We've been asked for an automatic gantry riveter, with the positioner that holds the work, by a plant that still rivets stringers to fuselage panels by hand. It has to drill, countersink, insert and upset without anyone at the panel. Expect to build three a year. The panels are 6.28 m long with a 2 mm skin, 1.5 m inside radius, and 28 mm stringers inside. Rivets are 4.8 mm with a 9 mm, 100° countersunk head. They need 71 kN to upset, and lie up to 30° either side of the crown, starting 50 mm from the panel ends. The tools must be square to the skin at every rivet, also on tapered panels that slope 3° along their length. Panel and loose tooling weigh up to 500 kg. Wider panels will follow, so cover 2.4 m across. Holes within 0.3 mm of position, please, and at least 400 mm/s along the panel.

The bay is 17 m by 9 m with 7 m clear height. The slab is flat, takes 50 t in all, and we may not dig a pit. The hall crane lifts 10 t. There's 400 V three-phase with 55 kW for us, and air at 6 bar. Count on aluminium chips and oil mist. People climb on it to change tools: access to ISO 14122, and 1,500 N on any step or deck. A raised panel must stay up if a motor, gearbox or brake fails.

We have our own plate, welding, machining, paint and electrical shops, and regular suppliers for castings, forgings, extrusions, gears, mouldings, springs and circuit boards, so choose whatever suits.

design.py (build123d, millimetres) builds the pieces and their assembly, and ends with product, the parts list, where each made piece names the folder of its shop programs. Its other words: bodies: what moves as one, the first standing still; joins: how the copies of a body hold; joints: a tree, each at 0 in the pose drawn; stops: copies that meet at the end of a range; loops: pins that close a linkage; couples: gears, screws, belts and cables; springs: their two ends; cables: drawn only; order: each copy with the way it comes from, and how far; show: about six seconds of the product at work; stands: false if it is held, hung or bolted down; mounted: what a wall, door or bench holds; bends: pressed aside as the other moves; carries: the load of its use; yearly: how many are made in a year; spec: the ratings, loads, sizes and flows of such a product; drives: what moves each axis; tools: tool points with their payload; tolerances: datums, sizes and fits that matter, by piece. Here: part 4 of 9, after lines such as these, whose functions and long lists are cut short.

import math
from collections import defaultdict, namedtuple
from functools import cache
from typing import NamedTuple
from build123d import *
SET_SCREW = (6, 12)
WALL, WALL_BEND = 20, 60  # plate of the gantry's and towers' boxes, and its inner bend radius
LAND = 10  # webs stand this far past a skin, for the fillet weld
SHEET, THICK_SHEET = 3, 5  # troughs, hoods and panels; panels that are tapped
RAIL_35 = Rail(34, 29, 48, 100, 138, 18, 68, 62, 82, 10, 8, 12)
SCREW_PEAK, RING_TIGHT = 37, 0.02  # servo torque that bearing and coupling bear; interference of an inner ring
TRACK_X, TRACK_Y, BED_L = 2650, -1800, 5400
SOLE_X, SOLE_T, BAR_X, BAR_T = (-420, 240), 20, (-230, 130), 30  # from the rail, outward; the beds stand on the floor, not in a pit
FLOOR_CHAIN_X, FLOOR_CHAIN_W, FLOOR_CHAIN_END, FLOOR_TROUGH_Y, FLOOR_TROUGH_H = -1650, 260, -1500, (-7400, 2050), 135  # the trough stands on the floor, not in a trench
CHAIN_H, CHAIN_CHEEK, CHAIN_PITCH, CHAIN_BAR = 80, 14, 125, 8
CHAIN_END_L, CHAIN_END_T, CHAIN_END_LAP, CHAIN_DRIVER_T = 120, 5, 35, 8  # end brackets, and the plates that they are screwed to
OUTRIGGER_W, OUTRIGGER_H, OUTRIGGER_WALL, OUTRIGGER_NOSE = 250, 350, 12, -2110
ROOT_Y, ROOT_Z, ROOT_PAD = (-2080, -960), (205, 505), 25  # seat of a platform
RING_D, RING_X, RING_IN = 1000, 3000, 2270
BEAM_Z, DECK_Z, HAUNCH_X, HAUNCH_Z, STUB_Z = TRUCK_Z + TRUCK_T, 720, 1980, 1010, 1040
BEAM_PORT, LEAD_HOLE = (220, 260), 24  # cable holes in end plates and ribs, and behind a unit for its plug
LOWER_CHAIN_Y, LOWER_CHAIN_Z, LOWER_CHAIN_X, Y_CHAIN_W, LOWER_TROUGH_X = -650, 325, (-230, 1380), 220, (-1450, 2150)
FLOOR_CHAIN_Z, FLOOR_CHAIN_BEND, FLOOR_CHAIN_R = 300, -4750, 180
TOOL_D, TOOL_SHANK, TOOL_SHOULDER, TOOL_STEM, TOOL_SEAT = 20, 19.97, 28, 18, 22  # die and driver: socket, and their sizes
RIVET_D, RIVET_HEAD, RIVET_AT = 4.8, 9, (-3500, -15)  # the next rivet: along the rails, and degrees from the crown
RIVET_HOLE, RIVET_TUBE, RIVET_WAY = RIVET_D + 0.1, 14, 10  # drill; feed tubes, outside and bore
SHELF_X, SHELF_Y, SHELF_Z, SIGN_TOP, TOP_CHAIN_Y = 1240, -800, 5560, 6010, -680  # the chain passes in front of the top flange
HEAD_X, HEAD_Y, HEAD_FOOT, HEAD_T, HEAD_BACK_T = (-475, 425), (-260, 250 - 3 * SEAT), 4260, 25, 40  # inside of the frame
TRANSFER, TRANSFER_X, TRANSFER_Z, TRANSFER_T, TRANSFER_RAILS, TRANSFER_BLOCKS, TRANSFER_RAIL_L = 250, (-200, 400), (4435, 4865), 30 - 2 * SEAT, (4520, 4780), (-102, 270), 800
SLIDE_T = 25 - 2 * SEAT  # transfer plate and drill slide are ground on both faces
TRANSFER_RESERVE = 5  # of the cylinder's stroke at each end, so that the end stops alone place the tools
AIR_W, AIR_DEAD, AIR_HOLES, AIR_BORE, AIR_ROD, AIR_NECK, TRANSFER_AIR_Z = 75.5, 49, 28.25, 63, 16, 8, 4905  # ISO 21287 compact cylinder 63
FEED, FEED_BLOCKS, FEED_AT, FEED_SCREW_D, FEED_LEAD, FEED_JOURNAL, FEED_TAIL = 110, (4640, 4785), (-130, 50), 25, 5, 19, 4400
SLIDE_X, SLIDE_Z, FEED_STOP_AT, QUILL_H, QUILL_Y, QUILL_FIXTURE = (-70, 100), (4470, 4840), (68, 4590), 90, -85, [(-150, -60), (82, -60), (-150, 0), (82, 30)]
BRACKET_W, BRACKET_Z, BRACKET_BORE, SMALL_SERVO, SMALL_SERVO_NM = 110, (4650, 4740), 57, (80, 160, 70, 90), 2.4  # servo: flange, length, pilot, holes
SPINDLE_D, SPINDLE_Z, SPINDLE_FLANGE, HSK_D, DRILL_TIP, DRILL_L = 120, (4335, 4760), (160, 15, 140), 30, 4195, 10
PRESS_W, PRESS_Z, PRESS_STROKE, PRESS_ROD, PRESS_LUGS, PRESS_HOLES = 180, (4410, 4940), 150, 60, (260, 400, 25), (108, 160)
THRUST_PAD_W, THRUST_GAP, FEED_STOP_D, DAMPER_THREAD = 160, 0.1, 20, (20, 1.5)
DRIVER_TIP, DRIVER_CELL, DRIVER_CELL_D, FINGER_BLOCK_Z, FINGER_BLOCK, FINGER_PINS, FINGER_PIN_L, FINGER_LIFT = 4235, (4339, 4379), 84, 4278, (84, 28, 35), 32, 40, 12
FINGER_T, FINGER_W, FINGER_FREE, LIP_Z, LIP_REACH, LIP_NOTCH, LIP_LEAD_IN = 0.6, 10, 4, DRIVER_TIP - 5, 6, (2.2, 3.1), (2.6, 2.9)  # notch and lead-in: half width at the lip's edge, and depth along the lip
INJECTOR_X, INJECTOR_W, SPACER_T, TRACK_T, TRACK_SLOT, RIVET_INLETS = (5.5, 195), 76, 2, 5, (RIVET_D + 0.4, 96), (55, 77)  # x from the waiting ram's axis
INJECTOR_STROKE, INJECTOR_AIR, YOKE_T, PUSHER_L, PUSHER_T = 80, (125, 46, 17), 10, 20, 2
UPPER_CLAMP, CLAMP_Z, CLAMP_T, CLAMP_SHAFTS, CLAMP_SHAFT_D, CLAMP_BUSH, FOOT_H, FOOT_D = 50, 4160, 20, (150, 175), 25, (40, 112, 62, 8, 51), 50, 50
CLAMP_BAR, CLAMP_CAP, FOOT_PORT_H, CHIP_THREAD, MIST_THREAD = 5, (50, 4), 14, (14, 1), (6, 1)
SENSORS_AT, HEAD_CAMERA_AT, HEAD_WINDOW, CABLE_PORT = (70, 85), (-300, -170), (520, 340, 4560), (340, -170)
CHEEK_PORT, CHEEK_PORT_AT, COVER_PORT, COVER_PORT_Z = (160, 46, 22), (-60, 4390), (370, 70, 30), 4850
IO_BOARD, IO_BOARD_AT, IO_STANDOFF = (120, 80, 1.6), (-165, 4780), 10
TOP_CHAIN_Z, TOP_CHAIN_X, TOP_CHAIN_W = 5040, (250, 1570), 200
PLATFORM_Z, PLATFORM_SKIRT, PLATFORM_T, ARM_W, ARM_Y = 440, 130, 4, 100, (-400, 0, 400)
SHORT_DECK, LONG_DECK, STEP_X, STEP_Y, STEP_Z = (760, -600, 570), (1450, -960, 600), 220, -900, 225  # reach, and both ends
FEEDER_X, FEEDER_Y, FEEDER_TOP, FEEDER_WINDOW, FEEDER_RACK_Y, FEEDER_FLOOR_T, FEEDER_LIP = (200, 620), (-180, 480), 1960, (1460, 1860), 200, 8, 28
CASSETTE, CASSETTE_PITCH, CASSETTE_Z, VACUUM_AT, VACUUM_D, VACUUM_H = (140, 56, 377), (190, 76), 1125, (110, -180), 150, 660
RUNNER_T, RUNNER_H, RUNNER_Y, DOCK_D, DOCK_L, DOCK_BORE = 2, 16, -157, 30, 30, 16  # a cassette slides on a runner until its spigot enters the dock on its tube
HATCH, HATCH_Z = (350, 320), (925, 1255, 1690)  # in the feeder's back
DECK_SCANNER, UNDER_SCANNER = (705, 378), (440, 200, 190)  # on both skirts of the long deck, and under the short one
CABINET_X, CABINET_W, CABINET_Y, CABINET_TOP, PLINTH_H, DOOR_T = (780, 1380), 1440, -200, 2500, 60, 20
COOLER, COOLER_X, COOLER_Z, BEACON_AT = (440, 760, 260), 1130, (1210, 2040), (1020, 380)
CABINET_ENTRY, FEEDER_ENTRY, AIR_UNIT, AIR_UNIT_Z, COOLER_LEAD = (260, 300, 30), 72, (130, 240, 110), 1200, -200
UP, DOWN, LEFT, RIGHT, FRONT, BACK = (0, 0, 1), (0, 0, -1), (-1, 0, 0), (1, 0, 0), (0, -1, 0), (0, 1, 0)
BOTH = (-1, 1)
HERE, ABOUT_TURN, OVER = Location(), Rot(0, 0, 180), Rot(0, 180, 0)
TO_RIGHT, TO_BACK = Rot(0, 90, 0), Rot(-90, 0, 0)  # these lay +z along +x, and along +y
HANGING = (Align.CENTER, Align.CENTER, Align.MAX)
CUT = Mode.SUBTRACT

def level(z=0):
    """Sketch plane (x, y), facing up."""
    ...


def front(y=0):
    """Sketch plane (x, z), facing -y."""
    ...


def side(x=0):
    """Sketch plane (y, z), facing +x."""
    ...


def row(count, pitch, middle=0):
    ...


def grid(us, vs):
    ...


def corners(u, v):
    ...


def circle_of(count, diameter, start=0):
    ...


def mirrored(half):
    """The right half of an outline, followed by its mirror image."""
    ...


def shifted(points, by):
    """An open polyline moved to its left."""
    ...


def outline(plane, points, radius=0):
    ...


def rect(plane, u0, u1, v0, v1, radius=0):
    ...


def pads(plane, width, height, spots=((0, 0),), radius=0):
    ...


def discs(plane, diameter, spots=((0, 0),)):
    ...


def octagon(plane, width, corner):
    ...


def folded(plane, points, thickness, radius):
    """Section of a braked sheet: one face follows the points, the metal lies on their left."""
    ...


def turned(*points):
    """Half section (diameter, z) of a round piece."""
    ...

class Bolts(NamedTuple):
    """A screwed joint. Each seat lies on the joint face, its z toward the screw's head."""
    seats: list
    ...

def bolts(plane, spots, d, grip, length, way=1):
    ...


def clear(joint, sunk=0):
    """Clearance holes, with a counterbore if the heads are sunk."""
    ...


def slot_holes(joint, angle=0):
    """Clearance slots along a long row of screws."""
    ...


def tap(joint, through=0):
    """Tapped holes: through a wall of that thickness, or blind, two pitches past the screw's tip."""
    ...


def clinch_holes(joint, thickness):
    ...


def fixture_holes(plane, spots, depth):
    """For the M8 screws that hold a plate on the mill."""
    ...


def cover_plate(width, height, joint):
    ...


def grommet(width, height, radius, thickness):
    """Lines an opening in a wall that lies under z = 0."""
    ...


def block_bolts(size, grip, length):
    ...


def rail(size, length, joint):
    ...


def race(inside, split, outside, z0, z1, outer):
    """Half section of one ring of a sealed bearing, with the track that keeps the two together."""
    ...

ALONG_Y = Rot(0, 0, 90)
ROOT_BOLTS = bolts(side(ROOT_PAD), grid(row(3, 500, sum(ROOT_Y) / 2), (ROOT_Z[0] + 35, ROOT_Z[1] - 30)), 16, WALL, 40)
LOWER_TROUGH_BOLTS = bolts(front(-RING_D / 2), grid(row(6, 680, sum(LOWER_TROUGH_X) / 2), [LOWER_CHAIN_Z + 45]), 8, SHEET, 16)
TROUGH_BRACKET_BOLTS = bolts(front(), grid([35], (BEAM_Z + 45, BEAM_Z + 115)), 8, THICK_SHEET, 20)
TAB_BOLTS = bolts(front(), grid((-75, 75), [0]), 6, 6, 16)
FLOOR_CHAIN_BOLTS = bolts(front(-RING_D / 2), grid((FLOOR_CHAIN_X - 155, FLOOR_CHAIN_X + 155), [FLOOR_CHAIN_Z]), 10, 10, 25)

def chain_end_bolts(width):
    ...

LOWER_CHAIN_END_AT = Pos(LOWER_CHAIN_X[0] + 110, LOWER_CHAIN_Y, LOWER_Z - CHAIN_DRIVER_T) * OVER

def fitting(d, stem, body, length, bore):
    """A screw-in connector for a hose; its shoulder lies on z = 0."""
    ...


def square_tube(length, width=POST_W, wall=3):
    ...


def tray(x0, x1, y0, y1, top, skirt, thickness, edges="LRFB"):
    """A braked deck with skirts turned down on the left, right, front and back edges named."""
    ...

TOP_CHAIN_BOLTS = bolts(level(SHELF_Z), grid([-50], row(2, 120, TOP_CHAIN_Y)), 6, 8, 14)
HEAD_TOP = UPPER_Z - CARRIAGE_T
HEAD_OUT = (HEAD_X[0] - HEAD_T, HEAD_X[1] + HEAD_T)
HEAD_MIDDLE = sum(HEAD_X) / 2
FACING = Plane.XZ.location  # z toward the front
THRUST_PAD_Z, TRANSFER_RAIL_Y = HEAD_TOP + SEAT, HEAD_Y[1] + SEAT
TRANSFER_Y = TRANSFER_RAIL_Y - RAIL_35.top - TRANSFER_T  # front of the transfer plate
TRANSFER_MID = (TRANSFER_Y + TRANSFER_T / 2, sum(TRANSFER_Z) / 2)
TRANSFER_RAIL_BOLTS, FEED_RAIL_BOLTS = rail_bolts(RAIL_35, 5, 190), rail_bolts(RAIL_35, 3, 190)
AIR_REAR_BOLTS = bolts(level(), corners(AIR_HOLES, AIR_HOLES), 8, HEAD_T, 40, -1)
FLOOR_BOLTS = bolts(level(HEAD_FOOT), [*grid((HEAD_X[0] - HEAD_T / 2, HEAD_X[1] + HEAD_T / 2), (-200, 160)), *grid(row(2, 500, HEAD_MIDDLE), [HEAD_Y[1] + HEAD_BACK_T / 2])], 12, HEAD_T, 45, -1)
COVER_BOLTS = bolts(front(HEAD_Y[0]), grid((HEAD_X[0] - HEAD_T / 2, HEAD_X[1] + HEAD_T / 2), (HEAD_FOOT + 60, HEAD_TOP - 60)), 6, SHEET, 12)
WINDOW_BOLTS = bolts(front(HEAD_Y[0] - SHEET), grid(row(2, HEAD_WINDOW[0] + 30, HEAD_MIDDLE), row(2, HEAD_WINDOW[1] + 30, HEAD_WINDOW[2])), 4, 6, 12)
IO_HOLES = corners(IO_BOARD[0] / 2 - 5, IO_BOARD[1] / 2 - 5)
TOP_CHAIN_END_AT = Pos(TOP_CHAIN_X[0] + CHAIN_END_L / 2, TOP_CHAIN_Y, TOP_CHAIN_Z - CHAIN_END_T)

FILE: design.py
@cache
def make_end_stop():
    """Screwed in or out to set a tool on the axis; its plunger is drawn pushed in"""
    with BuildPart() as damper:
        extrude(discs(level(45), DAMPER_THREAD[0]), HEAD_OUT[0] + TRANSFER - TRANSFER_X[0] - 45)
        with BuildSketch():
            RegularPolygon(12, 6, major_radius=False)
        extrude(amount=6)
    return damper.part


@cache
def make_cheek_grommet():
    return grommet(*CHEEK_PORT, HEAD_T)


@cache
def make_cover_grommet():
    return grommet(*COVER_PORT, SHEET)


@cache
def make_head_cover():
    (left, right), y, (w, h, z) = (HEAD_OUT[0] - 8, HEAD_OUT[1] + 8), HEAD_Y[0] - SHEET, HEAD_WINDOW
    with BuildPart() as cover:
        extrude(folded(level(HEAD_FOOT), [(left, y + 40), (left, y), (right, y), (right, y + 40)], SHEET, 4), HEAD_TOP - HEAD_FOOT - 16)
        extrude(pads(front(y), w, h, [(HEAD_MIDDLE, z)], 30), -SHEET, mode=CUT)
        extrude(pads(front(y), *COVER_PORT[:2], [(HEAD_MIDDLE, COVER_PORT_Z)], COVER_PORT[2]), -SHEET, mode=CUT)  # cables from the chain
        clear(COVER_BOLTS)
        clinch_holes(WINDOW_BOLTS, SHEET)
    return cover.part


@cache
def make_head_window():
    w, h, z = HEAD_WINDOW
    with BuildPart() as pane:
        extrude(pads(front(HEAD_Y[0] - SHEET), w + 70, h + 70, [(HEAD_MIDDLE, z)], 20), WINDOW_BOLTS.grip)
        clear(WINDOW_BOLTS)
    return pane.part


def tabbed(width, height, depth, radius=6):
    """A bought box that stands out toward -y, with a fixing tab on each side."""
    with BuildPart() as box:
        extrude(pads(front(), width, height, radius=radius), depth)
        extrude(pads(front(), 176, 40, radius=6), TAB_BOLTS.grip)
        clear(TAB_BOLTS)
    return box.part


@cache
def make_valve_terminal():
    with BuildPart() as terminal:
        add(tabbed(130, 150, 75))
        extrude(pads(front(-75), 2, 150, grid(row(4, 26), [0])), -40, mode=CUT)
    return terminal.part


@cache
def make_mist_lubricator():
    with BuildPart() as unit:
        add(tabbed(110, 70, 80))
        extrude(discs(level(35), 64, [(0, -42)]), 80)
    return unit.part


@cache
def make_fieldbus_box():
    return tabbed(130, 60, 35)


@cache
def make_hopper():
    with BuildPart() as hopper:
        add(tabbed(120, 120, 60))
        with Locations((0, -105, 0)):
            add(revolve(turned((0, -60), (120, -60), (120, 60), (180, 140), (180, 220), (174, 220), (174, 141), (114, 64), (0, 64)), Axis.Z, mode=Mode.PRIVATE))
    return hopper.part


@cache
def make_io_board():
    with BuildPart() as board:
        extrude(pads(level(), *IO_BOARD[:2], radius=3), IO_BOARD[2])
        extrude(discs(level(), 3.2, IO_HOLES), IO_BOARD[2], mode=CUT)
    return board.part


@cache
def make_standoff():
    with BuildPart() as post:
        with BuildSketch():
            RegularPolygon(2.75, 6, major_radius=False)
        extrude(amount=IO_STANDOFF)
        extrude(discs(level(), 3), -6)
        extrude(discs(level(IO_STANDOFF), 3), -7, mode=CUT)
    return post.part


# ---- Transfer plate: it brings the drill or the ram onto the tool axis; stations for sealant and a hole probe are left off

TRANSFER_BOLTS = block_bolts(RAIL_35, TRANSFER_T - 11, 35).at(*[Pos(x, TRANSFER_RAIL_Y, z) * FACING for x, z in grid(TRANSFER_BLOCKS, TRANSFER_RAILS)])
FEED_RAIL_AT = Pos(0, TRANSFER_Y, TRANSFER_MID[1]) * FACING * Rot(0, 0, 90)
TRANSFER_STROKE, TRANSFER_ROD_OUT = TRANSFER + 2 * TRANSFER_RESERVE, TRANSFER + TRANSFER_RESERVE
LUG_X0 = HEAD_X[0] + AIR_DEAD + TRANSFER_STROKE + AIR_NECK + TRANSFER_ROD_OUT
LUG_BOLTS = bolts(level(TRANSFER_Z[1]), grid((LUG_X0 + 48, LUG_X0 + 73), TRANSFER_MID[:1]), 8, 20, 35)
AIR_ROD_BOLT = bolts(side(LUG_X0), [(TRANSFER_MID[0], TRANSFER_AIR_Z)], 10, 20, 35)
BRACKET_BOLTS = bolts(front(TRANSFER_Y), grid(row(2, BRACKET_W - 20, FEED_AT[0]), (BRACKET_Z[0] + 15, BRACKET_Z[1] - 15)), 8, 60, 80)
PRESS_BOLTS = bolts(front(TRANSFER_Y), grid(row(2, 2 * PRESS_HOLES[0], TRANSFER), row(3, PRESS_HOLES[1], TRANSFER_MID[1])), 16, TRANSFER_Y - PRESS_W / 2 + PRESS_LUGS[2], 130)
FEED_STOP_PLACE = Pos(FEED_STOP_AT[0], TRANSFER_Y, FEED_STOP_AT[1]) * FACING


def air_front_bolts(stroke):
    return bolts(level(AIR_DEAD + stroke), corners(AIR_HOLES, AIR_HOLES), 8, HEAD_T, 40)


def air_body(stroke, joint):
    length = AIR_DEAD + stroke
    with BuildPart() as body:
        extrude(pads(level(), AIR_W, AIR_W, radius=8), length)
        extrude(discs(level(12), AIR_BORE + 0.1), stroke + 20, mode=CUT)
        extrude(discs(level(length), AIR_ROD + 0.1), -20, mode=CUT)
        tap(joint, 16)
    return body.part


def air_rod(stroke, neck):
    """Drawn with the rod in."""
    tip = AIR_DEAD + stroke + neck
    with BuildPart() as rod:
        extrude(discs(level(12), AIR_BORE), 20)
        extrude(discs(level(12), AIR_ROD), tip - 12)
        extrude(discs(level(tip), 10), -18, mode=CUT)
    return rod.part


@cache
def make_transfer_cylinder():
    return air_body(TRANSFER_STROKE, AIR_REAR_BOLTS)


@cache
def make_transfer_piston():
    return air_rod(TRANSFER_STROKE, AIR_NECK)


@cache
def make_transfer_rail():
    return rail(RAIL_35, TRANSFER_RAIL_L, TRANSFER_RAIL_BOLTS)


@cache
def make_feed_rail():
    return rail(RAIL_35, TRANSFER_Z[1] - TRANSFER_Z[0], FEED_RAIL_BOLTS)


@cache
def make_transfer_plate():
    with BuildPart() as plate:
        extrude(rect(front(TRANSFER_Y), *TRANSFER_X, *TRANSFER_Z, 10), -TRANSFER_T)
        clear(TRANSFER_BOLTS, 11)
        for joint in (FEED_RAIL_BOLTS.at(FEED_RAIL_AT), BRACKET_BOLTS, PRESS_BOLTS, bolts(level(), [(0, 0)], 16, 0, 0).at(FEED_STOP_PLACE)):
            tap(joint, TRANSFER_T)
        tap(LUG_BOLTS)
    return plate.part


@cache
def make_transfer_lug():
    x, z, t = LUG_X0, TRANSFER_Z[1], AIR_ROD_BOLT.grip
    with BuildPart() as lug:
        extrude(outline(front(TRANSFER_MID[0]), [(x, z), (x + 88, z), (x + 88, z + t), (x + t, z + t), (x + t, TRANSFER_AIR_Z + 20), (x, TRANSFER_AIR_Z + 20)], 3), HEAD_T / 2, both=True)
        clear(LUG_BOLTS)
        clear(AIR_ROD_BOLT)
    return lug.part


def shoulder_screw(shoulder, length, head, d, threaded):
    """ISO 7379; the shoulder seats on z = 0."""
    with BuildPart() as screw:
        extrude(discs(level(), d), -threaded)
        extrude(discs(level(), shoulder - 0.03), length)
        extrude(discs(level(length), head), 0.7 * shoulder)
        with BuildSketch(level(length + 0.7 * shoulder)):
            RegularPolygon(shoulder / 4, 6, major_radius=False)
        extrude(amount=-0.4 * shoulder, mode=CUT)
    return screw.part


@cache
def make_feed_stop():
    return shoulder_screw(FEED_STOP_D, 80, 30, 16, 22)


# ---- Drill: slide, spindle and feed screw

SLIDE_BACK = TRANSFER_Y - RAIL_35.top
SLIDE_FRONT = SLIDE_BACK - SLIDE_T
QUILL_TOP = SLIDE_Z[0] + QUILL_H
ON_FEED = Pos(*FEED_AT, 0)
SPINDLE_PORTS = [(30, 20), (0, 30), (-30, 20)]
SLIDE_BOLTS = block_bolts(RAIL_35, SLIDE_T - 11, 30).at(*[FEED_RAIL_AT * Pos(z - TRANSFER_MID[1], 0, 0) for z in FEED_BLOCKS])
QUILL_BOLTS = bolts(front(SLIDE_FRONT), grid((SLIDE_X[0] + 15, SLIDE_X[1] - 15), (SLIDE_Z[0] + 20, QUILL_TOP - 20)), 10, SLIDE_T, 45, -1)
SPINDLE_BOLTS = bolts(level(SLIDE_Z[0]), circle_of(4, SPINDLE_FLANGE[2], 45), 8, SPINDLE_FLANGE[1], 35, -1)
FEED_NUT_BOLTS = bolts(level(QUILL_TOP), circle_of(4, 51, 45), 6, 10, 25)
FEED_BEARING_BOLTS = bolts(level(BRACKET_Z[0]), circle_of(4, 72, 45), 6, 22, 35, -1)
SMALL_SERVO_BOLTS = bolts(level(BRACKET_Z[1]), circle_of(4, SMALL_SERVO[3], 45), 6, 10, 25)
FEED_COUPLING_Z = (BRACKET_Z[0] + 32, BRACKET_Z[1] - 5)

FEED_CLAMPS = [(17, FEED_COUPLING_Z[0] + 9), (17, FEED_COUPLING_Z[1] - 9)]
FEED_CLAMP_BOLTS = bolts(front(0.75), FEED_CLAMPS, 5, 6, 16)
FEED_SEAT = BRACKET_Z[0] - FEED_BEARING_BOLTS.grip


@cache
def make_drill_slide():
    with BuildPart() as plate:
        with BuildSketch(front(SLIDE_BACK)):
            add(rect(Plane.XY, *SLIDE_X, *SLIDE_Z, 8))
            with Locations((FEED_STOP_AT[0], FEED_STOP_AT[1] + FEED / 2)):
                RectangleRounded(FEED_STOP_D + 4, FEED + FEED_STOP_D, 4, mode=CUT)
        extrude(amount=SLIDE_T)
        fixture_holes(front(SLIDE_BACK), grid([0], (QUILL_TOP + 15, SLIDE_Z[1] - 50)), SLIDE_T)
        clear(SLIDE_BOLTS, 11)
        clear(QUILL_BOLTS)
    return plate.part


@cache
def make_spindle_housing():
    with BuildPart() as housing:
        extrude(rect(level(SLIDE_Z[0]), FEED_AT[0] - 45, SLIDE_X[1], QUILL_Y, SLIDE_FRONT), QUILL_H)
        extrude(discs(level(SLIDE_Z[0]), SPINDLE_D), QUILL_H, mode=CUT)
        extrude(discs(level(SLIDE_Z[0]), 40, [FEED_AT]), QUILL_H, mode=CUT)
        chamfer([e for e in housing.edges().filter_by(GeomType.CIRCLE) if e.center().Z > QUILL_TOP - 1], 1)
        fixture_holes(level(SLIDE_Z[0]), QUILL_FIXTURE, QUILL_H)
        tap(QUILL_BOLTS)
        tap(SPINDLE_BOLTS)
        tap(FEED_NUT_BOLTS.at(ON_FEED))
    return housing.part


@cache
def make_spindle_case():
    (nose, top), (flange, thick, _), seat = SPINDLE_Z, SPINDLE_FLANGE, SLIDE_Z[0]
    with BuildPart() as case:
        revolve(turned((55.1, nose + 4), (90, nose + 4), (100, nose + 14), (100, seat - thick), (flange, seat - thick), (flange, seat), (SPINDLE_D - 0.04, seat), (SPINDLE_D - 0.04, top - 1), (SPINDLE_D - 2, top), (0, top),
                       (0, top - 40), (70.1, top - 40), (70.1, seat), (55.1, seat)), Axis.Z)
        extrude(discs(level(top), 36, [(0, -30)]), 30)  # keyed socket
        extrude(discs(level(top), 14, SPINDLE_PORTS), 18)  # coolant in and out, drawbar air
        clear(SPINDLE_BOLTS)
    return case.part


@cache
def make_spindle_rotor():
    (nose, top), seat = SPINDLE_Z, SLIDE_Z[0]
    with BuildPart() as rotor:
        revolve(turned((HSK_D, nose), (55, nose), (55, seat + 0.1), (70, seat + 0.1), (70, top - 40.1), (0, top - 40.1), (0, nose + 22), (HSK_D - 2.2, nose + 22)), Axis.Z)  # HSK 40 taper, 1:10
    return rotor.part


@cache
def make_drill_tool():
    nose = SPINDLE_Z[0]
    with BuildPart() as tool:
        revolve(turned((0, DRILL_TIP), (RIVET_HOLE, DRILL_TIP + 1.4), (RIVET_HOLE, DRILL_TIP + DRILL_L), (12, DRILL_TIP + DRILL_L + 3), (12, nose - 60), (22, nose - 60), (28, nose - 20), (40, nose - 20), (40, nose), (HSK_D, nose), (HSK_D - 2, nose + 20), (0, nose + 20)), Axis.Z)
    return tool.part


@cache
def make_feed_bracket():
    (x, y), (low, high) = FEED_AT, BRACKET_Z
    with BuildPart() as bracket:
        extrude(rect(level(low), x - BRACKET_W / 2, x + BRACKET_W / 2, y - 45, TRANSFER_Y), high - low)
        extrude(discs(level(low), BRACKET_BORE, [FEED_AT]), high - low, mode=CUT)
        extrude(discs(level(high), SMALL_SERVO[2], [FEED_AT]), -4, mode=CUT)
        extrude(discs(front(y), 11, [(x + u, z) for u, z in FEED_CLAMPS]), 45, mode=CUT)  # to the coupling's clamp screws
        clear(BRACKET_BOLTS, TRANSFER_Y)
        tap(FEED_BEARING_BOLTS.at(ON_FEED))
        tap(SMALL_SERVO_BOLTS.at(ON_FEED))
    return bracket.part


@cache
def make_feed_screw():
    with BuildPart() as screw:
        extrude(discs(level(FEED_TAIL), FEED_SCREW_D), FEED_SEAT - FEED_TAIL)
        extrude(discs(level(FEED_SEAT), FEED_JOURNAL), FEED_COUPLING_Z[0] + 20 - FEED_SEAT)
    return screw.part


@cache
def make_feed_nut():
    with BuildPart() as nut:
        extrude(discs(level(QUILL_TOP), 62), FEED_NUT_BOLTS.grip)
        extrude(discs(level(QUILL_TOP), 39.97), -35)
        extrude(discs(level(FEED_TAIL), FEED_SCREW_D + 0.1), FEED_SEAT - FEED_TAIL, mode=CUT)
        clear(FEED_NUT_BOLTS)
    return nut.part


@cache
def make_feed_bearing_housing():
    with BuildPart() as housing:
        extrude(pads(level(FEED_SEAT), 68, 68, radius=6), FEED_BEARING_BOLTS.grip)
        extrude(discs(level(FEED_SEAT), 50), FEED_BEARING_BOLTS.grip, mode=CUT)
        revolve(race(FEED_JOURNAL, 32, BRACKET_BORE - 0.03, FEED_SEAT, FEED_COUPLING_Z[0] - 2, True), Axis.Z)
        clear(FEED_BEARING_BOLTS)
    return housing.part


@cache
def make_feed_inner_ring():
    with BuildPart() as ring:
        revolve(race(FEED_JOURNAL - RING_TIGHT, 32, BRACKET_BORE, FEED_SEAT, FEED_COUPLING_Z[0] - 2, False), Axis.Z)
    return ring.part


@cache
def make_feed_coupling():
    low, high = FEED_COUPLING_Z
    with BuildPart() as part:
        extrude(discs(level(low), 42), high - low)
        extrude(discs(level(low), 50), 18)
        extrude(discs(level(high), 50), -18)
        extrude(discs(level(low), FEED_JOURNAL), high - low, mode=CUT)
        extrude(pads(front(0.75), 26, 24, [(13, z) for _, z in FEED_CLAMPS]), 1.5, mode=CUT)  # slits
        clear(FEED_CLAMP_BOLTS, 20)
        tap(FEED_CLAMP_BOLTS, 13)
    return part.part


@cache
def make_feed_servo_case():
    (width, length, spigot, _), z = SMALL_SERVO, BRACKET_Z[1]
    with BuildPart() as case:
        extrude(octagon(level(z), width, 3), SMALL_SERVO_BOLTS.grip)
        extrude(octagon(level(z), width, 25), length)
        extrude(discs(level(z), spigot - 0.03), -3)
        extrude(discs(front(), 26, [(0, z + length - 30)]), width / 2 + 25)  # keyed socket
        revolve(turned((0, z - 3), (FEED_JOURNAL + 0.1, z - 3), (FEED_JOURNAL + 0.1, z + 20), (41, z + 20), (41, z + 100), (0, z + 100)), Axis.Z, mode=CUT)
        clear(SMALL_SERVO_BOLTS)
    return case.part


@cache
def make_feed_servo_rotor():
    with BuildPart() as rotor:
        extrude(discs(level(FEED_COUPLING_Z[1] - 20), FEED_JOURNAL), 60)
        extrude(discs(level(BRACKET_Z[1] + 20.1), 40), 79.8)
    return rotor.part


# ---- Upper ram, drawn on the tool axis

ON_RAM = Pos(TRANSFER, 0, 0)
FINGER_TOP = FINGER_BLOCK_Z + FINGER_BLOCK[2]
FINGER_BOLTS = bolts(front(-FINGER_BLOCK[1] / 2), grid([0], (FINGER_TOP - 21, FINGER_TOP - 7)), 3, FINGER_T, 5)
FINGER_PINS_AT = [Pos(x, 0, DRIVER_CELL[0]) * OVER for x in (-FINGER_PINS, FINGER_PINS)]
DRIVER_SCREW_AT = Pos(0, TOOL_SHANK / 2 + SET_SCREW[1], DRIVER_CELL[0] + TOOL_SEAT / 2) * TO_BACK
DRIVER_SCREW_HOLE = bolts(front(DRIVER_CELL_D / 2), [(0, DRIVER_CELL[0] + TOOL_SEAT / 2)], SET_SCREW[0], 0, 0, -1)
FINGER_SPRING = (1, 12, DRIVER_CELL[0] - FINGER_TOP)  # wire, outside, fitted length


@cache
def make_ram_saddle():
    with BuildPart() as saddle:
        extrude(pads(front(TRANSFER_Y), *PRESS_LUGS[:2], [(TRANSFER, TRANSFER_MID[1])]), TRANSFER_Y - PRESS_W / 2)
        clear(PRESS_BOLTS)
    return saddle.part


@cache
def make_upper_ram_case():
    """Set in its bolt holes, with a feeler gauge, to pass just under the thrust pad."""
    low, high = PRESS_Z
    with BuildPart() as case:
        extrude(octagon(level(low), PRESS_W, 25), high - low - THRUST_GAP)
        extrude(pads(front(PRESS_W / 2), *PRESS_LUGS[:2], [(0, TRANSFER_MID[1])]), PRESS_LUGS[2])
        extrude(discs(front(), 44, [(0, high - 100)]), PRESS_W / 2 + 30)  # keyed socket
        revolve(turned((0, low), (PRESS_ROD + 0.1, low), (PRESS_ROD + 0.1, low + 90), (90.1, low + 90), (90.1, low + 190 + PRESS_STROKE), (0, low + 190 + PRESS_STROKE)), Axis.Z, mode=CUT)
        clear(PRESS_BOLTS.at(Pos(-TRANSFER, 0, 0)))
    return case.part


@cache
def make_upper_ram_rod():
    nut = PRESS_Z[0] + 90 + PRESS_STROKE
    with BuildPart() as rod:
        revolve(turned((20, DRIVER_CELL[1]), (PRESS_ROD, DRIVER_CELL[1]), (PRESS_ROD, nut), (90, nut), (90, nut + 100), (0, nut + 100), (0, DRIVER_CELL[1] + 30), (20, DRIVER_CELL[1] + 30)), Axis.Z)
    return rod.part


@cache
def make_driver_load_cell():
    low, high = DRIVER_CELL
    with BuildPart() as cell:
        revolve(turned((TOOL_D, low + 1), (TOOL_D + 2, low), (DRIVER_CELL_D, low), (DRIVER_CELL_D, high), (20, high), (20, high + 25), (0, high + 25), (0, low + TOOL_SEAT + 2), (TOOL_D, low + TOOL_SEAT + 2)), Axis.Z)
        tap(Bolts(FINGER_PINS_AT, 6, 0, 0), 14)
        tap(DRIVER_SCREW_HOLE, DRIVER_CELL_D / 2)
    return cell.part


@cache
def make_driver():
    """It bears on its shoulder; a set screw keeps it in."""
    seat, shank, neck = DRIVER_CELL[0], TOOL_SHANK, FINGER_TOP + FINGER_LIFT
    with BuildPart() as driver:
        revolve(turned((0, DRIVER_TIP), (9, DRIVER_TIP), (10, DRIVER_TIP + 0.5), (10, DRIVER_TIP + 10), (TOOL_STEM, DRIVER_TIP + 30), (TOOL_STEM, neck - 0.6), (TOOL_STEM + 1.2, neck), (TOOL_SHOULDER, neck),
                       (TOOL_SHOULDER, seat), (shank + 1.2, seat), (shank, seat + 0.6), (shank, seat + TOOL_SEAT - 0.5), (shank - 1, seat + TOOL_SEAT), (0, seat + TOOL_SEAT)), Axis.Z)
    return driver.part


@cache
def make_finger_block():
    """It lands on the clamp plate with the rivet's shank in the hole and the lips just off the skin; the driver goes on through it."""
    with BuildPart() as part:
        extrude(pads(level(FINGER_BLOCK_Z), *FINGER_BLOCK[:2]), FINGER_BLOCK[2])
        extrude(discs(level(FINGER_BLOCK_Z), TOOL_STEM + 1.5), FINGER_BLOCK[2], mode=CUT)
        extrude(discs(level(FINGER_BLOCK_Z), 8, grid((-FINGER_PINS, FINGER_PINS), [0])), FINGER_BLOCK[2], mode=CUT)
        extrude(discs(level(DRIVER_CELL[0] - FINGER_PIN_L), 15, grid((-FINGER_PINS, FINGER_PINS), [0])), -FINGER_BLOCK[2], mode=CUT)
        tap(FINGER_BOLTS.at(HERE, ABOUT_TURN), FINGER_BLOCK[1] / 2)
    return part.part


@cache
def make_finger_pin():
    return shoulder_screw(8, FINGER_PIN_L, 13, 6, 11)


def coil_spring(wire, outside, length):
    with BuildPart() as spring:
        extrude(discs(level(), outside), length)
        Hole(outside / 2 - wire)
    return spring.part


@cache
def make_finger_spring():
    return coil_spring(*FINGER_SPRING)


@cache
def make_finger():
    """The lips of two of them are sprung together under the driver. The injector pushes a rivet's shank past their lead-ins into the V notches,
    which grip it with 2 N a side, its head captive above them. The driver spreads them as it seats the rivet."""
    back, (notch, notch_deep), (horn, lead_in) = -FINGER_BLOCK[1] / 2, LIP_NOTCH, LIP_LEAD_IN
    lip = Plane((0, 0, LIP_Z), RIGHT, (0, -1, -1))
    with BuildPart() as finger:
        extrude(folded(side(), [(0, LIP_Z), (-LIP_REACH, LIP_Z + LIP_REACH), (back, FINGER_BLOCK_Z - 4), (back, FINGER_TOP)], FINGER_T, 3), FINGER_W / 2, both=True)
        extrude(outline(lip, [(-notch, 0), (notch, 0), (0, notch_deep)]), 1, both=True, mode=CUT)
        for s in BOTH:
            extrude(outline(lip, [(s * horn, 0), (s * FINGER_W / 2, 0), (s * FINGER_W / 2, lead_in)]), 1, both=True, mode=CUT)
        clear(FINGER_BOLTS)
    return finger.part


# ---- Injector: a rivet drops from either tube into the track and hangs there by its head; the pusher runs it along the floor's underside into the fingers

INJECTOR_AT = Pos(TRANSFER, 0, DRIVER_TIP)
TRACK_UNDER = -SPACER_T - TRACK_T
YOKE_X, YOKE_Z = RIVET_D / 2 + INJECTOR_STROKE + PUSHER_L, TRACK_UNDER - INJECTOR_AIR[2] / 2
INJECTOR_NOSE = YOKE_X + YOKE_T + 2
INJECTOR_RODS = grid((-10, 10), [YOKE_Z])
TRACK_BOLTS = bolts(level(), grid((25, 105), row(2, INJECTOR_W - 16)), 5, -TRACK_UNDER, 16, -1)
INJECTOR_BOLTS = bolts(level(), grid((130, 180), [0]), 4, INJECTOR_AIR[2] - TRACK_UNDER, 35, -1)
PUSHER_BOLTS = bolts(side(YOKE_X), grid((10, 17), [YOKE_Z]), 3, PUSHER_T, 8, -1)
INLETS = bolts(level(HEAD_T), grid(RIVET_INLETS, [0]), 16, 0, 0).at(INJECTOR_AT)


def slotted_plate(top, thickness, slot):
    with BuildPart() as plate:
        extrude(rect(level(top), *INJECTOR_X, -INJECTOR_W / 2, INJECTOR_W / 2, 4), -thickness)
        extrude(pads(level(top), 2 * TRACK_SLOT[1], slot, radius=2), -thickness, mode=CUT)
        clear(TRACK_BOLTS)
        clear(INJECTOR_BOLTS)
    return plate.part


@cache
def make_injector_spacer():
    return slotted_plate(0, SPACER_T, RIVET_WAY)


@cache
def make_injector_track():
    return slotted_plate(-SPACER_T, TRACK_T, TRACK_SLOT[0])


@cache
def make_injector_cylinder():
    length, width, height = INJECTOR_AIR
    with BuildPart() as body:
        extrude(pads(side(INJECTOR_NOSE), width, height, [(0, YOKE_Z)], 1), length)
        extrude(discs(side(INJECTOR_NOSE), 6.1, INJECTOR_RODS), 20, mode=CUT)
        extrude(discs(side(INJECTOR_NOSE + 20), 10.1, INJECTOR_RODS), INJECTOR_STROKE + 15, mode=CUT)
        clear(INJECTOR_BOLTS)
    return body.part


@cache
def make_injector_yoke():
    _, width, height = INJECTOR_AIR
    piston = INJECTOR_NOSE + 20 + INJECTOR_STROKE
    with BuildPart() as yoke:
        extrude(pads(side(YOKE_X), width - 2, height - 2, [(0, YOKE_Z)], 1), YOKE_T)
        extrude(discs(side(YOKE_X), 6, INJECTOR_RODS), piston - YOKE_X)
        extrude(discs(side(piston), 10, INJECTOR_RODS), 15)
        tap(PUSHER_BOLTS, 8)
    return yoke.part


@cache
def make_pusher():
    """Its nose reaches up into the track's slot."""
    nose, low, high = YOKE_X - PUSHER_L, TRACK_UNDER - INJECTOR_AIR[2] + 1, TRACK_UNDER - 1
    with BuildPart() as blade:
        extrude(folded(level(low), [(nose, -PUSHER_T / 2), (YOKE_X, -PUSHER_T / 2), (YOKE_X, INJECTOR_AIR[1] / 2 - 1)], PUSHER_T, 2), high - low, dir=UP)
        extrude(rect(front(), nose, nose + 10, high, -SPACER_T - 0.5), PUSHER_T / 2, both=True)
        clear(PUSHER_BOLTS)
    return blade.part


@cache
def make_rivet_inlet():
    return fitting(INLETS.d, HEAD_T, 20, 16, RIVET_WAY)


# ---- Floor of the head and floating clamp

CLAMP_TOP = CLAMP_Z + CLAMP_T
FLOOR_Z = HEAD_FOOT - HEAD_T
CLAMP_BUSH_BOLTS = bolts(level(), circle_of(4, CLAMP_BUSH[4], 45), 5, CLAMP_BUSH[3] - 5, 12)
CLAMP_BUSHES_AT = [Pos(*spot, HEAD_FOOT) for spot in corners(*CLAMP_SHAFTS)]
CLAMP_AIR_AT = [Pos(0, s * CLAMP_SHAFTS[1], HEAD_FOOT + AIR_DEAD + UPPER_CLAMP) * OVER for s in BOTH]
CLAMP_NECK = HEAD_FOOT - CLAMP_TOP
CLAMP_BOLTS = bolts(level(CLAMP_TOP), grid((-CLAMP_SHAFTS[0], 0, CLAMP_SHAFTS[0]), (-CLAMP_SHAFTS[1], CLAMP_SHAFTS[1])), 10, CLAMP_T, 35, -1)
CLAMP_SHAFT_TOP = HEAD_FOOT + CLAMP_BUSH[1] + UPPER_CLAMP
CLAMP_SPRING_FOOT = HEAD_FOOT + CLAMP_BUSH[3]
CLAMP_SPRING, CLAMP_SPRING_FREE, CLAMP_SPRING_COILS = (3, 48, CLAMP_SHAFT_TOP - CLAMP_SPRING_FOOT), 220, 12  # wire, outside, fitted length; without air, four lift the 140 N clamp with 200 N
CAP_BOLT = bolts(level(), [(0, 0)], 6, CLAMP_CAP[1], 16)
FOOT_SCREWS = bolts(level(CLAMP_Z), circle_of(3, FOOT_D + 16, 90), 5, 6, 16, -1)
FOOT_PORT_Z = CLAMP_TOP - FOOT_H + FOOT_PORT_H
MIST_NOZZLE_AT, CHIP_NOZZLE_AT = (Pos(s * FOOT_D / 2, 0, FOOT_PORT_Z) * Rot(0, s * 90, 0) for s in BOTH)
SENSOR_BOLTS = bolts(level(), grid((-32, 32), [0]), 4, 4, 12)
SENSOR_PLACES = [Pos(*spot, CLAMP_TOP) for spot in corners(*SENSORS_AT)]
HEAD_CAMERA_PLACE = Pos(*HEAD_CAMERA_AT, HEAD_FOOT)


@cache
def make_head_floor():
    with BuildPart() as plate:
        extrude(rect(level(FLOOR_Z), *HEAD_OUT, HEAD_Y[0], HEAD_Y[1] + HEAD_BACK_T), HEAD_T)
        extrude(rect(level(FLOOR_Z), -TRANSFER - 90, TRANSFER + 10, -85, 85, 70), HEAD_T, mode=CUT)
        extrude(discs(level(FLOOR_Z), 30, [tuple(seat.position)[:2] for seat in CLAMP_BOLTS.seats] + [HEAD_CAMERA_AT]), HEAD_T, mode=CUT)
        extrude(discs(level(FLOOR_Z), 50, [CABLE_PORT]), HEAD_T, mode=CUT)
        clear(FLOOR_BOLTS)
        clear(air_front_bolts(UPPER_CLAMP).at(*CLAMP_AIR_AT))
        tap(CLAMP_BUSH_BOLTS.at(*CLAMP_BUSHES_AT), HEAD_T)
        tap(SENSOR_BOLTS.at(HEAD_CAMERA_PLACE))
        tap(TRACK_BOLTS.at(INJECTOR_AT))
        tap(INJECTOR_BOLTS.at(INJECTOR_AT))
        tap(INLETS, HEAD_T)
    return plate.part


@cache
def make_clamp_bush():
    body, length, flange, thick, _ = CLAMP_BUSH
    with BuildPart() as bush:
        extrude(discs(level(), flange), thick)
        extrude(discs(level(), body), length)
        Hole(CLAMP_SHAFT_D / 2 + 0.02)
        clear(CLAMP_BUSH_BOLTS, 5)
    return bush.part


@cache
def make_clamp_shaft():
    with BuildPart() as shaft:
        extrude(discs(level(), CLAMP_SHAFT_D), CLAMP_SHAFT_TOP - CLAMP_TOP)
        tap(CAP_BOLT.at(Pos(0, 0, CLAMP_SHAFT_TOP - CLAMP_TOP)))
        tap(CLAMP_BOLTS._replace(seats=[OVER]))
    return shaft.part


@cache
def make_clamp_spring():
    return coil_spring(*CLAMP_SPRING)


@cache
def make_spring_cap():
    with BuildPart() as cap:
        extrude(discs(level(), CLAMP_CAP[0]), CLAMP_CAP[1])
        clear(CAP_BOLT)
    return cap.part


@cache
def make_clamp_cylinder():
    return air_body(UPPER_CLAMP, air_front_bolts(UPPER_CLAMP))


@cache
def make_clamp_rod():
    return air_rod(UPPER_CLAMP, CLAMP_NECK)


@cache
def make_clamp_plate():
    with BuildPart() as plate:
        extrude(pads(level(CLAMP_Z), 2 * CLAMP_SHAFTS[0] + 70, 2 * CLAMP_SHAFTS[1] + 70, radius=30), CLAMP_T)
        extrude(discs(level(CLAMP_Z), FOOT_D), CLAMP_T, mode=CUT)
        extrude(discs(level(CLAMP_Z), 15, corners(*SENSORS_AT)), CLAMP_T, mode=CUT)
        clear(CLAMP_BOLTS)
        tap(FOOT_SCREWS, CLAMP_T)
        tap(SENSOR_BOLTS.at(*SENSOR_PLACES), CLAMP_T)
    return plate.part


@cache
def make_pressure_foot():
    """Oil mist blows in at one side of the drill, and the chips are drawn out at the other."""
    tip, seat, spigot = CLAMP_TOP - FOOT_H, CLAMP_Z - FOOT_SCREWS.grip, FOOT_D - 0.04
    with BuildPart() as foot:
        revolve(turned((20, tip), (30, tip), (FOOT_D, tip + 6), (FOOT_D, seat), (FOOT_D + 30, seat), (FOOT_D + 30, CLAMP_Z), (spigot, CLAMP_Z), (spigot, CLAMP_TOP - 1), (spigot - 2, CLAMP_TOP), (36, CLAMP_TOP), (36, tip + 6), (20, tip + 2)), Axis.Z)
        for place, (d, _) in ((CHIP_NOZZLE_AT, CHIP_THREAD), (MIST_NOZZLE_AT, MIST_THREAD)):
            tap(Bolts([place], d, 0, 0), FOOT_D / 2)
        clear(FOOT_SCREWS)
    return foot.part


def sensor(width, depth, height):
    with BuildPart() as case:
        extrude(pads(level(), width, depth, radius=3), height)
        extrude(pads(level(), 76, 20, radius=4), SENSOR_BOLTS.grip)
        clear(SENSOR_BOLTS)
    return case.part


@cache
def make_laser_sensor():
    return sensor(50, 20, 44)


@cache
def make_head_camera():
    return sensor(46, 46, 100)


@cache
def make_mist_nozzle():
    return fitting(MIST_THREAD[0], 6, 10, 20, 2)


@cache
def make_chip_nozzle():
    return fitting(CHIP_THREAD[0], 6, 18, 35, 11.5)




def chain(plane, path, width, bracket):
    """Two rows of side links along the path, with a crossbar above and below each pair."""
    count = round(path.length / CHAIN_PITCH)
    pins = [tuple(path @ (k / count))[:2] for k in range(count + 1)]
    links = [Pos((Vector(a) + Vector(b)) / 2) * Rot(0, 0, math.degrees(math.atan2(b[1] - a[1], b[0] - a[0]))) for a, b in zip(pins, pins[1:])]
    with BuildSketch() as cheek:
        Polygon(*shifted(pins, -CHAIN_H / 2 + 2), *reversed(shifted(pins, CHAIN_H / 2 - 2)), align=None)
        with Locations(pins[0], pins[-1]):
            Circle(CHAIN_H / 2 - 1)
        with Locations(*pins):
            Circle(12, mode=CUT)
    with BuildPart() as sides:
        add(bracket)
        for s in BOTH:
            extrude(plane.offset(s * width / 2) * cheek.sketch, -s * CHAIN_CHEEK)
    bar = Box(34, CHAIN_BAR, width - 2 * CHAIN_CHEEK)
    return sides.part.fuse(*[plane * link * Pos(0, s * (CHAIN_H / 2 - CHAIN_BAR), 0) * bar for link in links for s in BOTH], glue=True)


def hairpin(start, bend, end, low, high):
    """From start along one level, round a half circle at bend, and back along the other to end."""
    with BuildLine() as line:
        Line((start, low), (bend, low))
        ThreePointArc((bend, low), (bend + abs(high - low) / 2, (low + high) / 2), (bend, high))
        Line((bend, high), (end, high))
    return line.wire()


def anchored_chain(y, width, joint, bend, end, other_level):
    x, _, z = joint.seats[0].position
    with BuildPart() as bracket:
        extrude(pads(level(z), 110, width, [(x + 35, y)]), joint.grip)
        clear(joint)
    return chain(front(y), hairpin(x + 70, bend, end, z + CHAIN_H / 2, other_level), width, bracket.part)


LOWER_CHAIN_BOLTS = bolts(level(LOWER_CHAIN_Z), grid([LOWER_CHAIN_X[0] - 220], row(2, 120, LOWER_CHAIN_Y)), 6, 8, 16)
LOWER_CHAIN_TOP = LOWER_CHAIN_END_AT.position.Z - CHAIN_END_T - CHAIN_H / 2
FLOOR_CHAIN_LOW = SOLE_T + SHEET + CHAIN_H / 2 + 0.5
FLOOR_CHAIN_SAG = [(-RING_D / 2 - CHAIN_H / 2 - 5, FLOOR_CHAIN_Z), (-2700, FLOOR_CHAIN_LOW + CHAIN_H + 4), (FLOOR_CHAIN_BEND, FLOOR_CHAIN_LOW + 2 * FLOOR_CHAIN_R)]


@cache
def make_lower_chain():
    return anchored_chain(LOWER_CHAIN_Y, Y_CHAIN_W, LOWER_CHAIN_BOLTS, LOWER_CHAIN_X[1], LOWER_CHAIN_END_AT.position.X, LOWER_CHAIN_TOP)


@cache
def make_top_chain():
    return anchored_chain(TOP_CHAIN_Y, TOP_CHAIN_W, TOP_CHAIN_BOLTS, TOP_CHAIN_X[1], TOP_CHAIN_END_AT.position.X, TOP_CHAIN_Z + CHAIN_H / 2)


def chain_end(width):
    """Its two ears take the last link between them."""
    pin = [(0, CHAIN_END_T + CHAIN_H / 2)]
    with BuildPart() as bracket:
        extrude(pads(level(), CHAIN_END_L, width + 2 * CHAIN_END_LAP, radius=10), CHAIN_END_T)
        extrude(pads(level(), CHAIN_END_L - 30, CHAIN_END_T, grid([0], row(2, width + CHAIN_END_T + 2))), CHAIN_H - 5)
        extrude(discs(front(), 24, pin), width, both=True, mode=CUT)
        clear(chain_end_bolts(width))
    return bracket.part


@cache
def make_lower_chain_end():
    return chain_end(Y_CHAIN_W)


@cache
def make_top_chain_end():
    return chain_end(TOP_CHAIN_W)


@cache
def make_floor_chain():
    foot = (FLOOR_CHAIN_BEND, FLOOR_CHAIN_LOW)
    with BuildLine() as line:
        Spline(*FLOOR_CHAIN_SAG, tangents=[LEFT] * 3)
        ThreePointArc(FLOOR_CHAIN_SAG[-1], (FLOOR_CHAIN_BEND - FLOOR_CHAIN_R, FLOOR_CHAIN_LOW + FLOOR_CHAIN_R), foot)
        Line(foot, (FLOOR_CHAIN_END, FLOOR_CHAIN_LOW))
    with BuildPart() as bracket:
        extrude(pads(front(-RING_D / 2), FLOOR_CHAIN_W + 90, CHAIN_H + 20, [(FLOOR_CHAIN_X, FLOOR_CHAIN_Z)], 8), FLOOR_CHAIN_BOLTS.grip)
        extrude(pads(front(-RING_D / 2), FLOOR_CHAIN_W - 40, CHAIN_H - 20, [(FLOOR_CHAIN_X, FLOOR_CHAIN_Z)], 8), FLOOR_CHAIN_BOLTS.grip, mode=CUT)
        clear(FLOOR_CHAIN_BOLTS)
    return chain(side(FLOOR_CHAIN_X), line.wire(), FLOOR_CHAIN_W, bracket.part)


@cache
def make_lower_trough():
    lip, back, low = LOWER_CHAIN_Y - Y_CHAIN_W / 2 - 15, -RING_D / 2, LOWER_CHAIN_Z - SHEET
    with BuildPart() as trough:
        extrude(folded(side(LOWER_TROUGH_X[0]), [(lip, low + 40), (lip, low), (back, low), (back, low + 70)], SHEET, 4), LOWER_TROUGH_X[1] - LOWER_TROUGH_X[0])
        slot_holes(LOWER_TROUGH_BOLTS)
        clinch_holes(LOWER_CHAIN_BOLTS, SHEET)
    return trough.part


@cache
def make_trough_bracket():
    low, high, tip = BEAM_Z + WALL + 5, LOWER_CHAIN_Z - SHEET, LOWER_CHAIN_Y - Y_CHAIN_W / 2 + RING_D / 2
    with BuildPart() as bracket:
        extrude(folded(level(low), [(60, 0), (0, 0), (0, tip)], THICK_SHEET, 6), high - low, dir=UP)
        extrude(outline(side(), [(-40, low), (tip, low), (tip, high - 30)]), THICK_SHEET, both=True, mode=CUT)
        clear(TROUGH_BRACKET_BOLTS)
    return bracket.part


@cache
def make_area_scanner():
    with BuildPart() as scanner:
        add(tabbed(120, 80, 110, 14))
        with Locations((0, -62, 0)):
            add(revolve(turned((0, -40), (92, -40), (72, -72), (0, -72)), Axis.Z, mode=Mode.PRIVATE))
    return scanner.part


@cache
def make_lubricator():
    with BuildPart() as pump:
        add(tabbed(120, 100, 140, 12))
        extrude(discs(level(50), 110, [(0, -75)]), 70)
    return pump.part


# ---- Platforms

PLATFORM_AT = Pos(TRACK_X + OUTRIGGER_W / 2 + ROOT_PAD, sum(ROOT_Y) / 2, 0)
LEFT_PLATFORM_AT = Pos(-2 * PLATFORM_AT.position.X, 0, 0) * PLATFORM_AT * ABOUT_TURN
PLATFORM_BOLTS = ROOT_BOLTS.at(Pos(-ROOT_PAD, -sum(ROOT_Y) / 2, 0))
FEEDER_MID, FEEDER_W = sum(FEEDER_X) / 2, FEEDER_X[1] - FEEDER_X[0]
FEEDER_BOLTS = bolts(level(PLATFORM_Z), grid(row(2, FEEDER_W - 120, FEEDER_MID), (FEEDER_Y[0] + 60, FEEDER_RACK_Y - 60)), 8, FEEDER_FLOOR_T, 25)
VACUUM_BOLTS = bolts(level(PLATFORM_Z), grid(VACUUM_AT[:1], row(2, VACUUM_D + 30, VACUUM_AT[1])), 8, 6, 20)
CABINET_BOLTS = bolts(level(PLATFORM_Z), grid((CABINET_X[0] + 150, CABINET_X[1] - 90), row(2, CABINET_W - 100, CABINET_Y)), 8, SHEET, 20)
CABINET_PORT = (CABINET_X[0] + 300, CABINET_Y - 450)
DECK_SCANNERS_AT = [Pos(DECK_SCANNER[0], y, DECK_SCANNER[1]) * turn for y, turn in zip(LONG_DECK[1:], (HERE, ABOUT_TURN))]
UNDER_SCANNER_AT = Pos(*UNDER_SCANNER) * ALONG_Y
WATER_PORT = (COOLER_X, CABINET_Y + CABINET_W / 2 + 35)


@cache
def make_platform_root():
    half = (ROOT_Y[1] - ROOT_Y[0]) / 2
    with BuildPart() as plate:
        extrude(rect(side(), -half, half, *ROOT_Z, 15), WALL)
        clear(PLATFORM_BOLTS)
    return plate.part


@cache
def make_short_arm():
    return square_tube(SHORT_DECK[0] - 2 * WALL, ARM_W, 5)


@cache
def make_long_arm():
    return square_tube(LONG_DECK[0] - 2 * WALL, ARM_W, 5)


@cache
def make_short_deck():
    with BuildPart() as deck:
        add(tray(WALL, *SHORT_DECK, PLATFORM_Z, PLATFORM_SKIRT, PLATFORM_T, "RFB"))
        clear(FEEDER_BOLTS.behind(PLATFORM_T))
        clear(VACUUM_BOLTS.behind(PLATFORM_T))
    return deck.part


@cache
def make_long_deck():
    with BuildPart() as deck:
        add(tray(WALL, *LONG_DECK, PLATFORM_Z, PLATFORM_SKIRT, PLATFORM_T, "RFB"))
        extrude(pads(level(PLATFORM_Z), *CABINET_ENTRY[:2], [CABINET_PORT], CABINET_ENTRY[2]), -PLATFORM_T, mode=CUT)
        extrude(discs(level(PLATFORM_Z), 40, [WATER_PORT]), -PLATFORM_T, mode=CUT)
        with Locations(*[place * FACING for place in DECK_SCANNERS_AT]):
            Cylinder(LEAD_HOLE / 2, PLATFORM_T, align=HANGING, mode=CUT)
        clinch_holes(TAB_BOLTS.at(*DECK_SCANNERS_AT), PLATFORM_T)
        clear(CABINET_BOLTS.behind(PLATFORM_T))
    return deck.part


@cache
def make_scanner_hanger():
    """Its scanner looks ahead under the step, outward and astern."""
    with BuildPart() as plate:
        extrude(rect(front(), -95, 95, -30, PLATFORM_Z - PLATFORM_T - UNDER_SCANNER[2]), -LAND)
        extrude(discs(front(), LEAD_HOLE), -LAND, mode=CUT)
        tap(TAB_BOLTS, LAND)
    return plate.part


@cache
def make_step():
    return tray(STEP_X, SHORT_DECK[0], STEP_Y, SHORT_DECK[1] + 8, STEP_Z, 35, PLATFORM_T, "LRF")


@cache
def make_step_hanger():
    y, top, tread = SHORT_DECK[1] + 12, PLATFORM_Z - PLATFORM_T, STEP_Z - PLATFORM_T
    with BuildPart() as plate:
        extrude(outline(side(), [(y, top), (y + 120, top), (y + 120, tread + 40), (y + 40, tread - 50), (STEP_Y + 20, tread - 26), (STEP_Y + 20, tread), (y, tread)]), 4, both=True)
    return plate.part


# ---- Rivet feeder and chip vacuum

FEEDER_FOOT, FEEDER_FACE = PLATFORM_Z + FEEDER_FLOOR_T, FEEDER_Y[0] + THICK_SHEET
FEEDER_WALL_H = FEEDER_TOP - SHEET - FEEDER_FOOT
CASSETTES = grid(row(2, CASSETTE_PITCH[0], FEEDER_MID - 6), row(8, CASSETTE_PITCH[1], CASSETTE_Z))

CASSETTE_BOLT = bolts(front(), [(CASSETTE[0] / 2 + 12, 0)], 5, 6, 12)
FEEDER_PANEL_BOLTS = bolts(front(FEEDER_FACE), grid(row(2, FEEDER_W - 32, FEEDER_MID), (FEEDER_FOOT + 50, FEEDER_TOP - 40)), 5, THICK_SHEET, 12)
FEEDER_WINDOW_BOLTS = bolts(front(FEEDER_Y[0]), grid(row(2, FEEDER_W - 80, FEEDER_MID), (FEEDER_WINDOW[0] + 15, FEEDER_WINDOW[1] - 15)), 4, 6, 10)
SELECTOR_AT = Pos(FEEDER_MID, FEEDER_RACK_Y, sum(FEEDER_WINDOW) / 2)
FEEDER_ENTRY_AT = (FEEDER_MID, FEEDER_WINDOW[0] + 10)
HATCHES_AT = [Pos(FEEDER_MID, FEEDER_Y[1], z) * TO_BACK for z in HATCH_Z]
HATCH_BOLTS = bolts(level(), corners(HATCH[0] / 2 - 12, HATCH[1] / 2 - 12), 5, SHEET, 10)


def cassette_slots(y):
    return pads(front(y), CASSETTE[0] + 1, CASSETTE[1] + 1, CASSETTES, 3)


@cache
def make_feeder_floor():
    with BuildPart() as plate:
        extrude(rect(level(PLATFORM_Z), *FEEDER_X, *FEEDER_Y, 7), FEEDER_FLOOR_T)
        clear(FEEDER_BOLTS)
    return plate.part


@cache
def make_feeder_case():
    (left, right), back = FEEDER_X, FEEDER_Y[1]
    with BuildPart() as case:
        extrude(folded(level(FEEDER_FOOT), [(right - SHEET, back), (left, back), (left, FEEDER_FACE), (left + FEEDER_LIP, FEEDER_FACE)], SHEET, 4), FEEDER_WALL_H)
        extrude(discs(front(back), FEEDER_ENTRY, [FEEDER_ENTRY_AT]), SHEET, mode=CUT)  # feed tube and leads
        extrude(pads(front(back), HATCH[0] - 50, HATCH[1] - 50, grid([FEEDER_MID], HATCH_Z), 20), SHEET, mode=CUT)
        clinch_holes(HATCH_BOLTS.at(*HATCHES_AT), SHEET)
        clinch_holes(FEEDER_PANEL_BOLTS, SHEET)
    return case.part


@cache
def make_feeder_hatch():
    return cover_plate(*HATCH, HATCH_BOLTS)


@cache
def make_feeder_side():
    right = FEEDER_X[1]
    with BuildPart() as wall:
        extrude(folded(level(FEEDER_FOOT), [(right - FEEDER_LIP, FEEDER_FACE), (right, FEEDER_FACE), (right, FEEDER_Y[1])], SHEET, 4), FEEDER_WALL_H)
        extrude(pads(side(right), 70, 22, grid([FEEDER_FACE + 75], row(14, CASSETTE_PITCH[1], 1340)), 10), -SHEET, mode=CUT)  # vents
        clinch_holes(FEEDER_PANEL_BOLTS, SHEET)
    return wall.part


@cache
def make_feeder_rack():
    with BuildPart() as plate:
        extrude(rect(front(FEEDER_RACK_Y), FEEDER_X[0] + SHEET, FEEDER_X[1] - SHEET, FEEDER_FOOT, FEEDER_TOP - 2 * SHEET), -SHEET)
        extrude(discs(front(FEEDER_RACK_Y), DOCK_D, CASSETTES), -SHEET, mode=CUT)
        extrude(discs(front(FEEDER_RACK_Y), FEEDER_ENTRY, [FEEDER_ENTRY_AT]), -SHEET, mode=CUT)
        extrude(pads(front(FEEDER_RACK_Y), 90, 220, [(FEEDER_MID, SELECTOR_AT.position.Z)], 10), -SHEET, mode=CUT)  # tubes from the cassettes
        clinch_holes(TAB_BOLTS.at(SELECTOR_AT), SHEET)
    return plate.part


@cache
def make_runner():
    half, floor = CASSETTE[0] / 2 + 1 + RUNNER_T, -CASSETTE[1] / 2 - RUNNER_T
    with BuildPart() as channel:
        extrude(folded(front(FEEDER_RACK_Y), mirrored([(-half, floor + RUNNER_H), (-half, floor)]), RUNNER_T, 2), FEEDER_RACK_Y - RUNNER_Y, dir=FRONT)
    return channel.part
